# Straight channel for fibre patch cords

**What it is**
- A straight, open-topped channel section that carries optical patch cords over rows of racks or along a closet wall.

**Who needs it**
- Installers in data centres and network rooms. They add and move cords for years after the run goes up.

**Goals**
- Cords go in from above, so no plug is threaded through anything.
- Nothing sharp or projecting in the cord space.
- Joints open and close by hand. Bracket screws may need a spanner.
- Brackets and cord exits can go anywhere clear of the joints.
- Installers saw the last length of a run on site, above live equipment.
- One length can be lifted out without moving its neighbours.
- An optional cover goes on without tools.

**Targets**
- 800 cords of 2 mm diameter, filling no more than half the cord space.
- 39 kg/m, evenly spread and permanent, on two brackets per length up to 900 mm apart. Long-term sag: 4 mm at most.
- A 20 N sideways pull on the top edge moves it 2 mm at most, at any service temperature.
- Outside section within 175 mm wide and 130 mm high.
- Mass of one length: 3.5 kg at most, for one person on a ladder.
- Length: a whole number of 2 ft (609.6 mm) steps, as route plans are counted, and no more than 1.4 m.

**Environment and standards**
- Indoors, up to 50 °C over hot aisles.
- UL 94 V-0 material. Yellow, for single-mode routes.
- No earth bond.

**Fits with**
- Couplers, brackets, exits and cover are separate products, to be drawn around this channel. All bolted fittings use M10 threads.

**Volume and supply**
- 20,000 lengths a year.
- We are a cable-management maker with moulding, sheet-metal, extrusion and machining capacity, and regular suppliers of castings, fasteners and packaging.

# The design

## What the cords and the ladder ask for

**Cord space.** 800 cords of 2 mm have 800 × 3.14 = 2,510 mm² of cross-section. Loosely laid, I assume they fill half of the pile, so the pile takes 5,030 mm². It may fill half the space at most, so I need about 10,050 mm².

**Length.** One 2 ft step doubles the joints, and three steps make 1,829 mm, which is over the limit. Two steps give 1,219.2 mm.

**Load cases**
- Cords on the floor: 39 kg/m, or 48 kg a length, with brackets up to 900 mm apart.
- 20 N sideways on the top edge.
- The clamp force of an M10 screw on the section.

## Holding it without entering the cord space

The fittings must bolt on anywhere, and a site cut must not remove a fixing point. That decides the layout.

| Option | For | Against |
|---|---|---|
| Plain U with drilled holes | Simplest section | Fixed positions; a site cut can remove them; heads or nuts stand in the cord space |
| Plain U gripped by wrap-round clamps | No holes | Each fitting must reach round the section; the top edges have little to stiffen them |
| **U with full-length bolt slots outside** | Fixings anywhere, clear of the cords; the slots also stiffen the U | More complex section; fasteners enter only from an open end |

I take the slots: two under the floor for brackets, and one on each wall for couplers and exits.

The side slots also hold the walls straight. Over its 25 mm height, a bare 4.25 mm wall has a second moment of 25 × 4.25³ / 12 = 160 mm⁴ against sideways bending. With the rail on it, the same strip has about 9,200 mm⁴.

## A material that can be sawn over live racks

| Option | Result |
|---|---|
| Folded steel, 1 mm | The U alone weighs 318 × 1 × 1,219 mm³ × 7.85 g/cm³ = 3.0 kg, which leaves 0.5 kg for four slots; needs an earth bond |
| Extruded aluminium, 2 mm | Light enough, but needs an earth bond, and sawing drops conductive chips on the equipment |
| Flame-retardant ABS | Insulating, but less stiff than rigid PVC, and stiffness governs here |
| **High-impact rigid PVC** | Insulating, available to V-0, coloured through, cuts with a hand saw |

## The trough

The space between the walls is 120 mm wide and 97.75 mm deep. Less its round corners, that is about 11,700 mm². A 100 mm width at this depth gives 9,800 mm² and falls short.

Walls and floor are 4.25 mm thick. Bending stiffness goes with thickness cubed, so a 3.75 mm wall would have (3.75 / 4.25)³ = 69% of it. I estimate that its top edge would move 2.0 mm at midspan under the 20 N pull, which is the whole allowance before any heat.

The side rail spreads the pull along the wall, so the movement falls a little less than the stiffness rises, by about its ¾ power: 2.0 × 0.69^0.75 = 1.5 mm at 4.25 mm. If the PVC loses a fifth of its stiffness at 50 °C, as I assume, that becomes 1.5 / 0.8 = 1.9 mm.

The lower corners are R12 inside and R15 outside. Cords find no crease there. The corner is 4.8 mm thick on the diagonal, where a sideways pull on the top bends the wall most.

Each top edge turns outward in a lip 3 mm proud and 3 mm high, with R1 edges, so the cord side stays flush. The cover hooks under it, with 9.5 mm of free height above the side rail. R1 removes the sharp edge but does not guide a fibre's bend, so cords must leave over an exit fitting.

## One slot for every M10 fixing

All four rails share one section, 25 mm across and 15 mm deep. I size it around a DIN 562 M10 square nut, 17 × 17 × 5 mm, or a bolt head of that size.

- **Mouth, 12 mm:** passes an M10 shank with 1 mm on each side.
- **Between the legs, 18 mm:** the nut slides with 1 mm of play, but its corners are too far apart for it to turn.
- **Flange to rib, 5.5 mm:** 0.5 mm of play on the nut's thickness. The ribs stop it from dropping back out of a screw's reach.
- **Behind the ribs, 3 mm:** too little for the nut to be fed in there by mistake.
- **Between the ribs, 12 mm:** a screw's tip passes through. An M10 × 16 through 2 to 7 mm of bracket and washer reaches 9 to 14 mm into the 15 mm depth, so it stops short of the floor.

The nut bears on a 2 mm flat strip of each flange: 2 × 2 × 17 = 68 mm². At 2 N·m the screw pulls about 2 / (0.2 × 0.010) = 1,000 N, which is 15 MPa. Rigid PVC yields near 45 MPa, but it creeps, so 2 N·m is the limit. The clamp force left after long loading at 50 °C is not shown yet and must be tested before release.

The bottom rails are 55 mm apart, centre to centre. This leaves 30 mm of floor between them.

## Sag between brackets

Walls and rails act as one beam 117 mm deep, with a second moment of about 2.63 × 10⁶ mm⁴. Cords and own weight make 41.7 kg/m, or 0.409 N/mm. Over 900 mm, with E = 3,000 MPa, which is high for a high-impact grade and must be confirmed on the compound:

5 × 0.409 × 900⁴ / (384 × 3,000 × 2.63 × 10⁶) = 0.4 mm.

The floor also flexes across its width, by an estimated 0.4 mm. That makes 0.8 mm in all at first and, if creep trebles it, about 2.4 mm in the long term, at room temperature.

## 24 km of one section

20,000 lengths make 24.4 km a year. At 1.6 m/min that is about 250 hours of one extrusion line, ample use for a die and calibrator. Moulding would need four cores drawn 1.2 m lengthwise to free the slots.

| Piece | Material | Process | What it asks of the shape |
|---|---|---|---|
| Channel | High-impact rigid PVC, V-0, yellow throughout | Extruded through a profile die, vacuum-calibrated, sawn square | One constant section; no closed hollows; left and right alike, so that it cools straight; thicknesses close together |

Walls and floor are 4.25 mm, legs and flanges 3.5 mm, ribs and lips 3 mm. The ribs are 30% thinner than the walls. The walls are thick for a profile and need a long cooling bath.

**Bought parts:** none in the channel. Square nuts and screws come with the fittings.

## Putting up a run

1. Fix and level the brackets.
2. Saw the channel if needed, and deburr it.
3. Slide the nuts or square-headed bolts into the slots while the ends are open, with spare nuts for later fixings.
4. Lay the channel on the brackets with the screws loose.
5. Push on the coupler and the next length, and tighten the joint by hand. Put a coupler on the first and last ends of the run too.
6. Align the run and tighten the bracket screws.
7. Fit the exits, lay in the cords and snap on the cover.

## Check against the brief

| Target | Verdict |
|---|---|
| 800 cords in half the space | Met: 5,030 of 11,700 mm², 43%, at the assumed packing |
| Cords in from above, clear space | Met: open top, all fixings outside, long edges rounded; every sawn end must be deburred |
| 39 kg/m, brackets 900 mm apart, 4 mm sag | To be tested, also at 50 °C; estimate 2.4 mm at room temperature |
| 20 N sideways, 2 mm at any temperature | **Missed** at an end without a coupler; estimate at midspan 1.5 mm at room temperature and 1.9 mm at 50 °C, to be tested |
| 175 × 130 mm | Met: 158.5 × 117 mm over the rails |
| 3.5 kg | Met: 1,940 mm² × 1,219 mm × 1.40 g/cm³ = 3.3 kg at nominal size and assumed density. 1.48 g/cm³ would reach the limit, so choose the compound by density and weigh the first lengths |
| 2 ft steps, 1.4 m at most | Met: 1,219.2 mm |
| V-0, yellow, no earth bond | V-0: to be tested on the yellow compound. Colour and no earth bond: met, coloured through and insulating |
| Fixings anywhere, M10 | Met: slots run the full length |
| Sawn on site | Met: every cut leaves the same section and open slots |
| Hand joints, tool-free cover, lifting out one length | To be tested with the fittings; the couplers must slide clear |

**Trade-offs I accept, and changes still to make**

A guard against overtightened bracket screws is still missed: the hand knobs below are not in the model yet.
- The top edge softens with heat. The 4.25 mm wall and floor leave only about 0.1 mm in hand at 50 °C, so the pull and the sag must both be tested at that temperature before release. A softer compound could use that up; the side rails or walls would then have to be stiffened within the mass limit. Against 3.75 mm, the 4.25 mm wall and floor add 0.3 kg and take nearly 30% longer to cool, which slows the line from 2 to 1.6 m/min.
- A free sawn end moves more than midspan until a coupler holds it. The first and last ends of a run therefore carry a coupler too, so that no end stays free. How far a coupled end still moves has to be tested with the fittings.
- Ordinary M10 hexagon heads are too tall for the slot. Fittings must use the square nut or a matching head.
- Adding a fixing to a finished run means opening a joint to feed in its nut or bolt. If a length has to come out for that, its cords must come out first. This stays open: spare nuts must go into the slots before the joints close, and their number has to be worked out with the exits.
- 2 N·m is low for M10, so the bracket leaflet must state it. A spanner passes it unnoticed and can break the rail that holds a loaded length on its bracket, so before release the fittings need small hand knobs in place of spanner heads; the size that keeps a firm hand within 2 N·m has to be tested.

design.py (build123d, millimetres) builds the pieces and their assembly, and ends with product, the parts list, where each made piece names the folder of its shop programs. Its other words: bodies: what moves as one, the first standing still; order: each copy with the way it comes from, and how far; stands: false if it is held, hung or bolted down; mounted: what a wall, door or bench holds; part_of: the larger machine; carries: the load of its use; yearly: how many are made in a year; spec: the ratings, loads, sizes and flows of such a product; tools: tool points with their payload.

FILE: design.py
"""Straight fibre routing channel: one open PVC trough with four bolt rails, extruded and sawn to length."""
from build123d import *


LENGTH = 1219.2
WIDTH = 158.5                   # over the side rails; leaves 4.25 for the walls, and the floor follows them
HEIGHT = 117                    # over the bottom rails
CORD_W = 120                    # between the walls: the nominal size
CORNER_R = 12                   # inside the trough
HEEL_R = 15                     # outside it: the corner is a little thicker, where a side load bends the wall most

# Four rails of one section, the maker's own, for the fasteners of couplers and brackets, which are sold separately
RAIL_W = 25
RAIL_H = 15
RAIL_T = 3.5                    # legs and flanges; 18 between the legs keeps a head or nut of 17 square from turning
RAIL_PITCH = 55                 # between the bottom rails
RAIL_DROP = 25                  # from the top edge to the middle of a side rail
MOUTH = 12                      # between the flanges: passes a shank up to M10
HEAD_ROOM = 5.5                 # between flange and rib, for a DIN 562 M10 square nut, 17 x 5, or a bolt head of that size
HEAD_R = 0.5                    # round the head and where it bears, so that it slides and seats flat
RIB_H = 3                       # the ribs keep the head up against the flanges, and a screw's tip passes between them
RIB_T = 3                       # leaves too little room behind the ribs for a head to go in there

# The lips that a cover snaps under
LIP_OUT = 3
LIP_H = 3

EDGE_R = 1                      # on the other edges of lips, flanges and ribs
ROOT_R = 1.5                    # where a rail meets the trough

OUTSIDE = WIDTH / 2 - RAIL_H    # the faces of a wall, from the middle
INSIDE = CORD_W / 2
WALL = OUTSIDE - INSIDE
FLOOR_Z = RAIL_H + WALL
LIP_Z = HEIGHT - LIP_H
POCKET_W = RAIL_W - 2 * RAIL_T  # between the legs
POCKET_H = RAIL_H - RAIL_T
SIDE_RAIL_Z = HEIGHT - RAIL_DROP

RATED_KG = round(39 * LENGTH / 1000)
BRACKET_SPAN = 900                      # the most between brackets at that load; two to a length

HANGING = (Align.CENTER, Align.MAX)


def corners(sketch, across, up):
    """The corners of a sketch that lie between two widths and two heights."""
    return [v for v in sketch.vertices() if across[0] <= round(v.X, 3) <= across[1] and up[0] <= round(v.Y, 3) <= up[1]]


def beside_head(corner):
    """Whether a corner of a rail lies on the head's seat, between flange and rib."""
    return -POCKET_H <= round(corner.Y, 3) <= HEAD_ROOM - POCKET_H


def rail_section():
    """Two legs that hang from the x axis, each with a rib and a flange turned inward."""
    with BuildSketch() as rail:
        Rectangle(RAIL_W, RAIL_H, align=HANGING)
        Rectangle(MOUTH, RAIL_H, align=HANGING, mode=Mode.SUBTRACT)
        Rectangle(POCKET_W, POCKET_H, align=HANGING, mode=Mode.SUBTRACT)
        with Locations((0, -POCKET_H + HEAD_ROOM + RIB_T / 2)):
            with GridLocations(POCKET_W - RIB_H, 0, 2, 1):
                Rectangle(RIB_H, RIB_T)
        fillet([v for v in rail.vertices() if v.Y < -ROOT_R and not beside_head(v)], EDGE_R)
        fillet([v for v in rail.vertices() if beside_head(v)], HEAD_R)
    return rail.sketch


def make_channel():
    rail = rail_section()
    with BuildPart() as channel:
        with BuildSketch(Plane.YZ) as section:
            # Half of the trough: floor, corner, wall and lip
            Polygon((0, RAIL_H), (OUTSIDE, RAIL_H), (OUTSIDE, LIP_Z), (OUTSIDE + LIP_OUT, LIP_Z),
                    (OUTSIDE + LIP_OUT, HEIGHT), (INSIDE, HEIGHT), (INSIDE, FLOOR_Z), (0, FLOOR_Z), align=None)
            fillet(corners(section, (OUTSIDE, OUTSIDE), (RAIL_H, RAIL_H)), HEEL_R)
            fillet(corners(section, (INSIDE, INSIDE), (FLOOR_Z, FLOOR_Z)), CORNER_R)
            fillet(corners(section, (INSIDE, OUTSIDE + LIP_OUT), (LIP_Z, HEIGHT)), EDGE_R)

            # Side rail, blended into the wall
            with Locations(Location((OUTSIDE, SIDE_RAIL_Z), 90)):
                add(rail)
            fillet(corners(section, (OUTSIDE, OUTSIDE), (SIDE_RAIL_Z - RAIL_W / 2, SIDE_RAIL_Z + RAIL_W / 2)), ROOT_R)

            # Bottom rail, blended into the floor
            with Locations((RAIL_PITCH / 2, RAIL_H)):
                add(rail)
            fillet(corners(section, ((RAIL_PITCH - RAIL_W) / 2, (RAIL_PITCH + RAIL_W) / 2), (RAIL_H, RAIL_H)), ROOT_R)

            mirror(about=Plane.YZ)
        extrude(amount=LENGTH / 2, both=True)
    return channel.part


if __name__ == "__main__":
    channel = make_channel()
    assembly = Compound(children=[
        Location((0, 0, 0)) * channel,  # Channel-1
    ])

product = {
    "name": "Straight fibre routing channel",
    "yearly": 20000,
    "part_of": "overhead fibre raceway",
    "pieces": {"Channel": {"folder": "channel", "material": "PVC", "finish": "#e6ad22 plastic"}},
    "bodies": {"channel": ["Channel-1"]},
    "order": [{"put": ["Channel-1"]}],
    # It is held only where its bottom rails are bolted to the brackets, and at the couplers
    "stands": False,
    "mounted": ["Channel-1"],
    # The cords lie evenly along the whole floor
    "carries": [{"on": ["Channel-1"], "newtons": round(RATED_KG * 9.81)}],
    "spec": {
        "size": [LENGTH, WIDTH, HEIGHT],
        "grams": 3300,
        "rated_kg": RATED_KG,
        "bracket_span": BRACKET_SPAN,
        "mates": [],    # ends, rails and lips have the maker's own sizes and follow no standard
        # It lifts out only once the cords are out, the couplers slid clear by hand and the bracket screws out by spanner
        "swap": {"pull": [0, 0, 1], "grip": "Channel-1", "tools": True},
    },
}
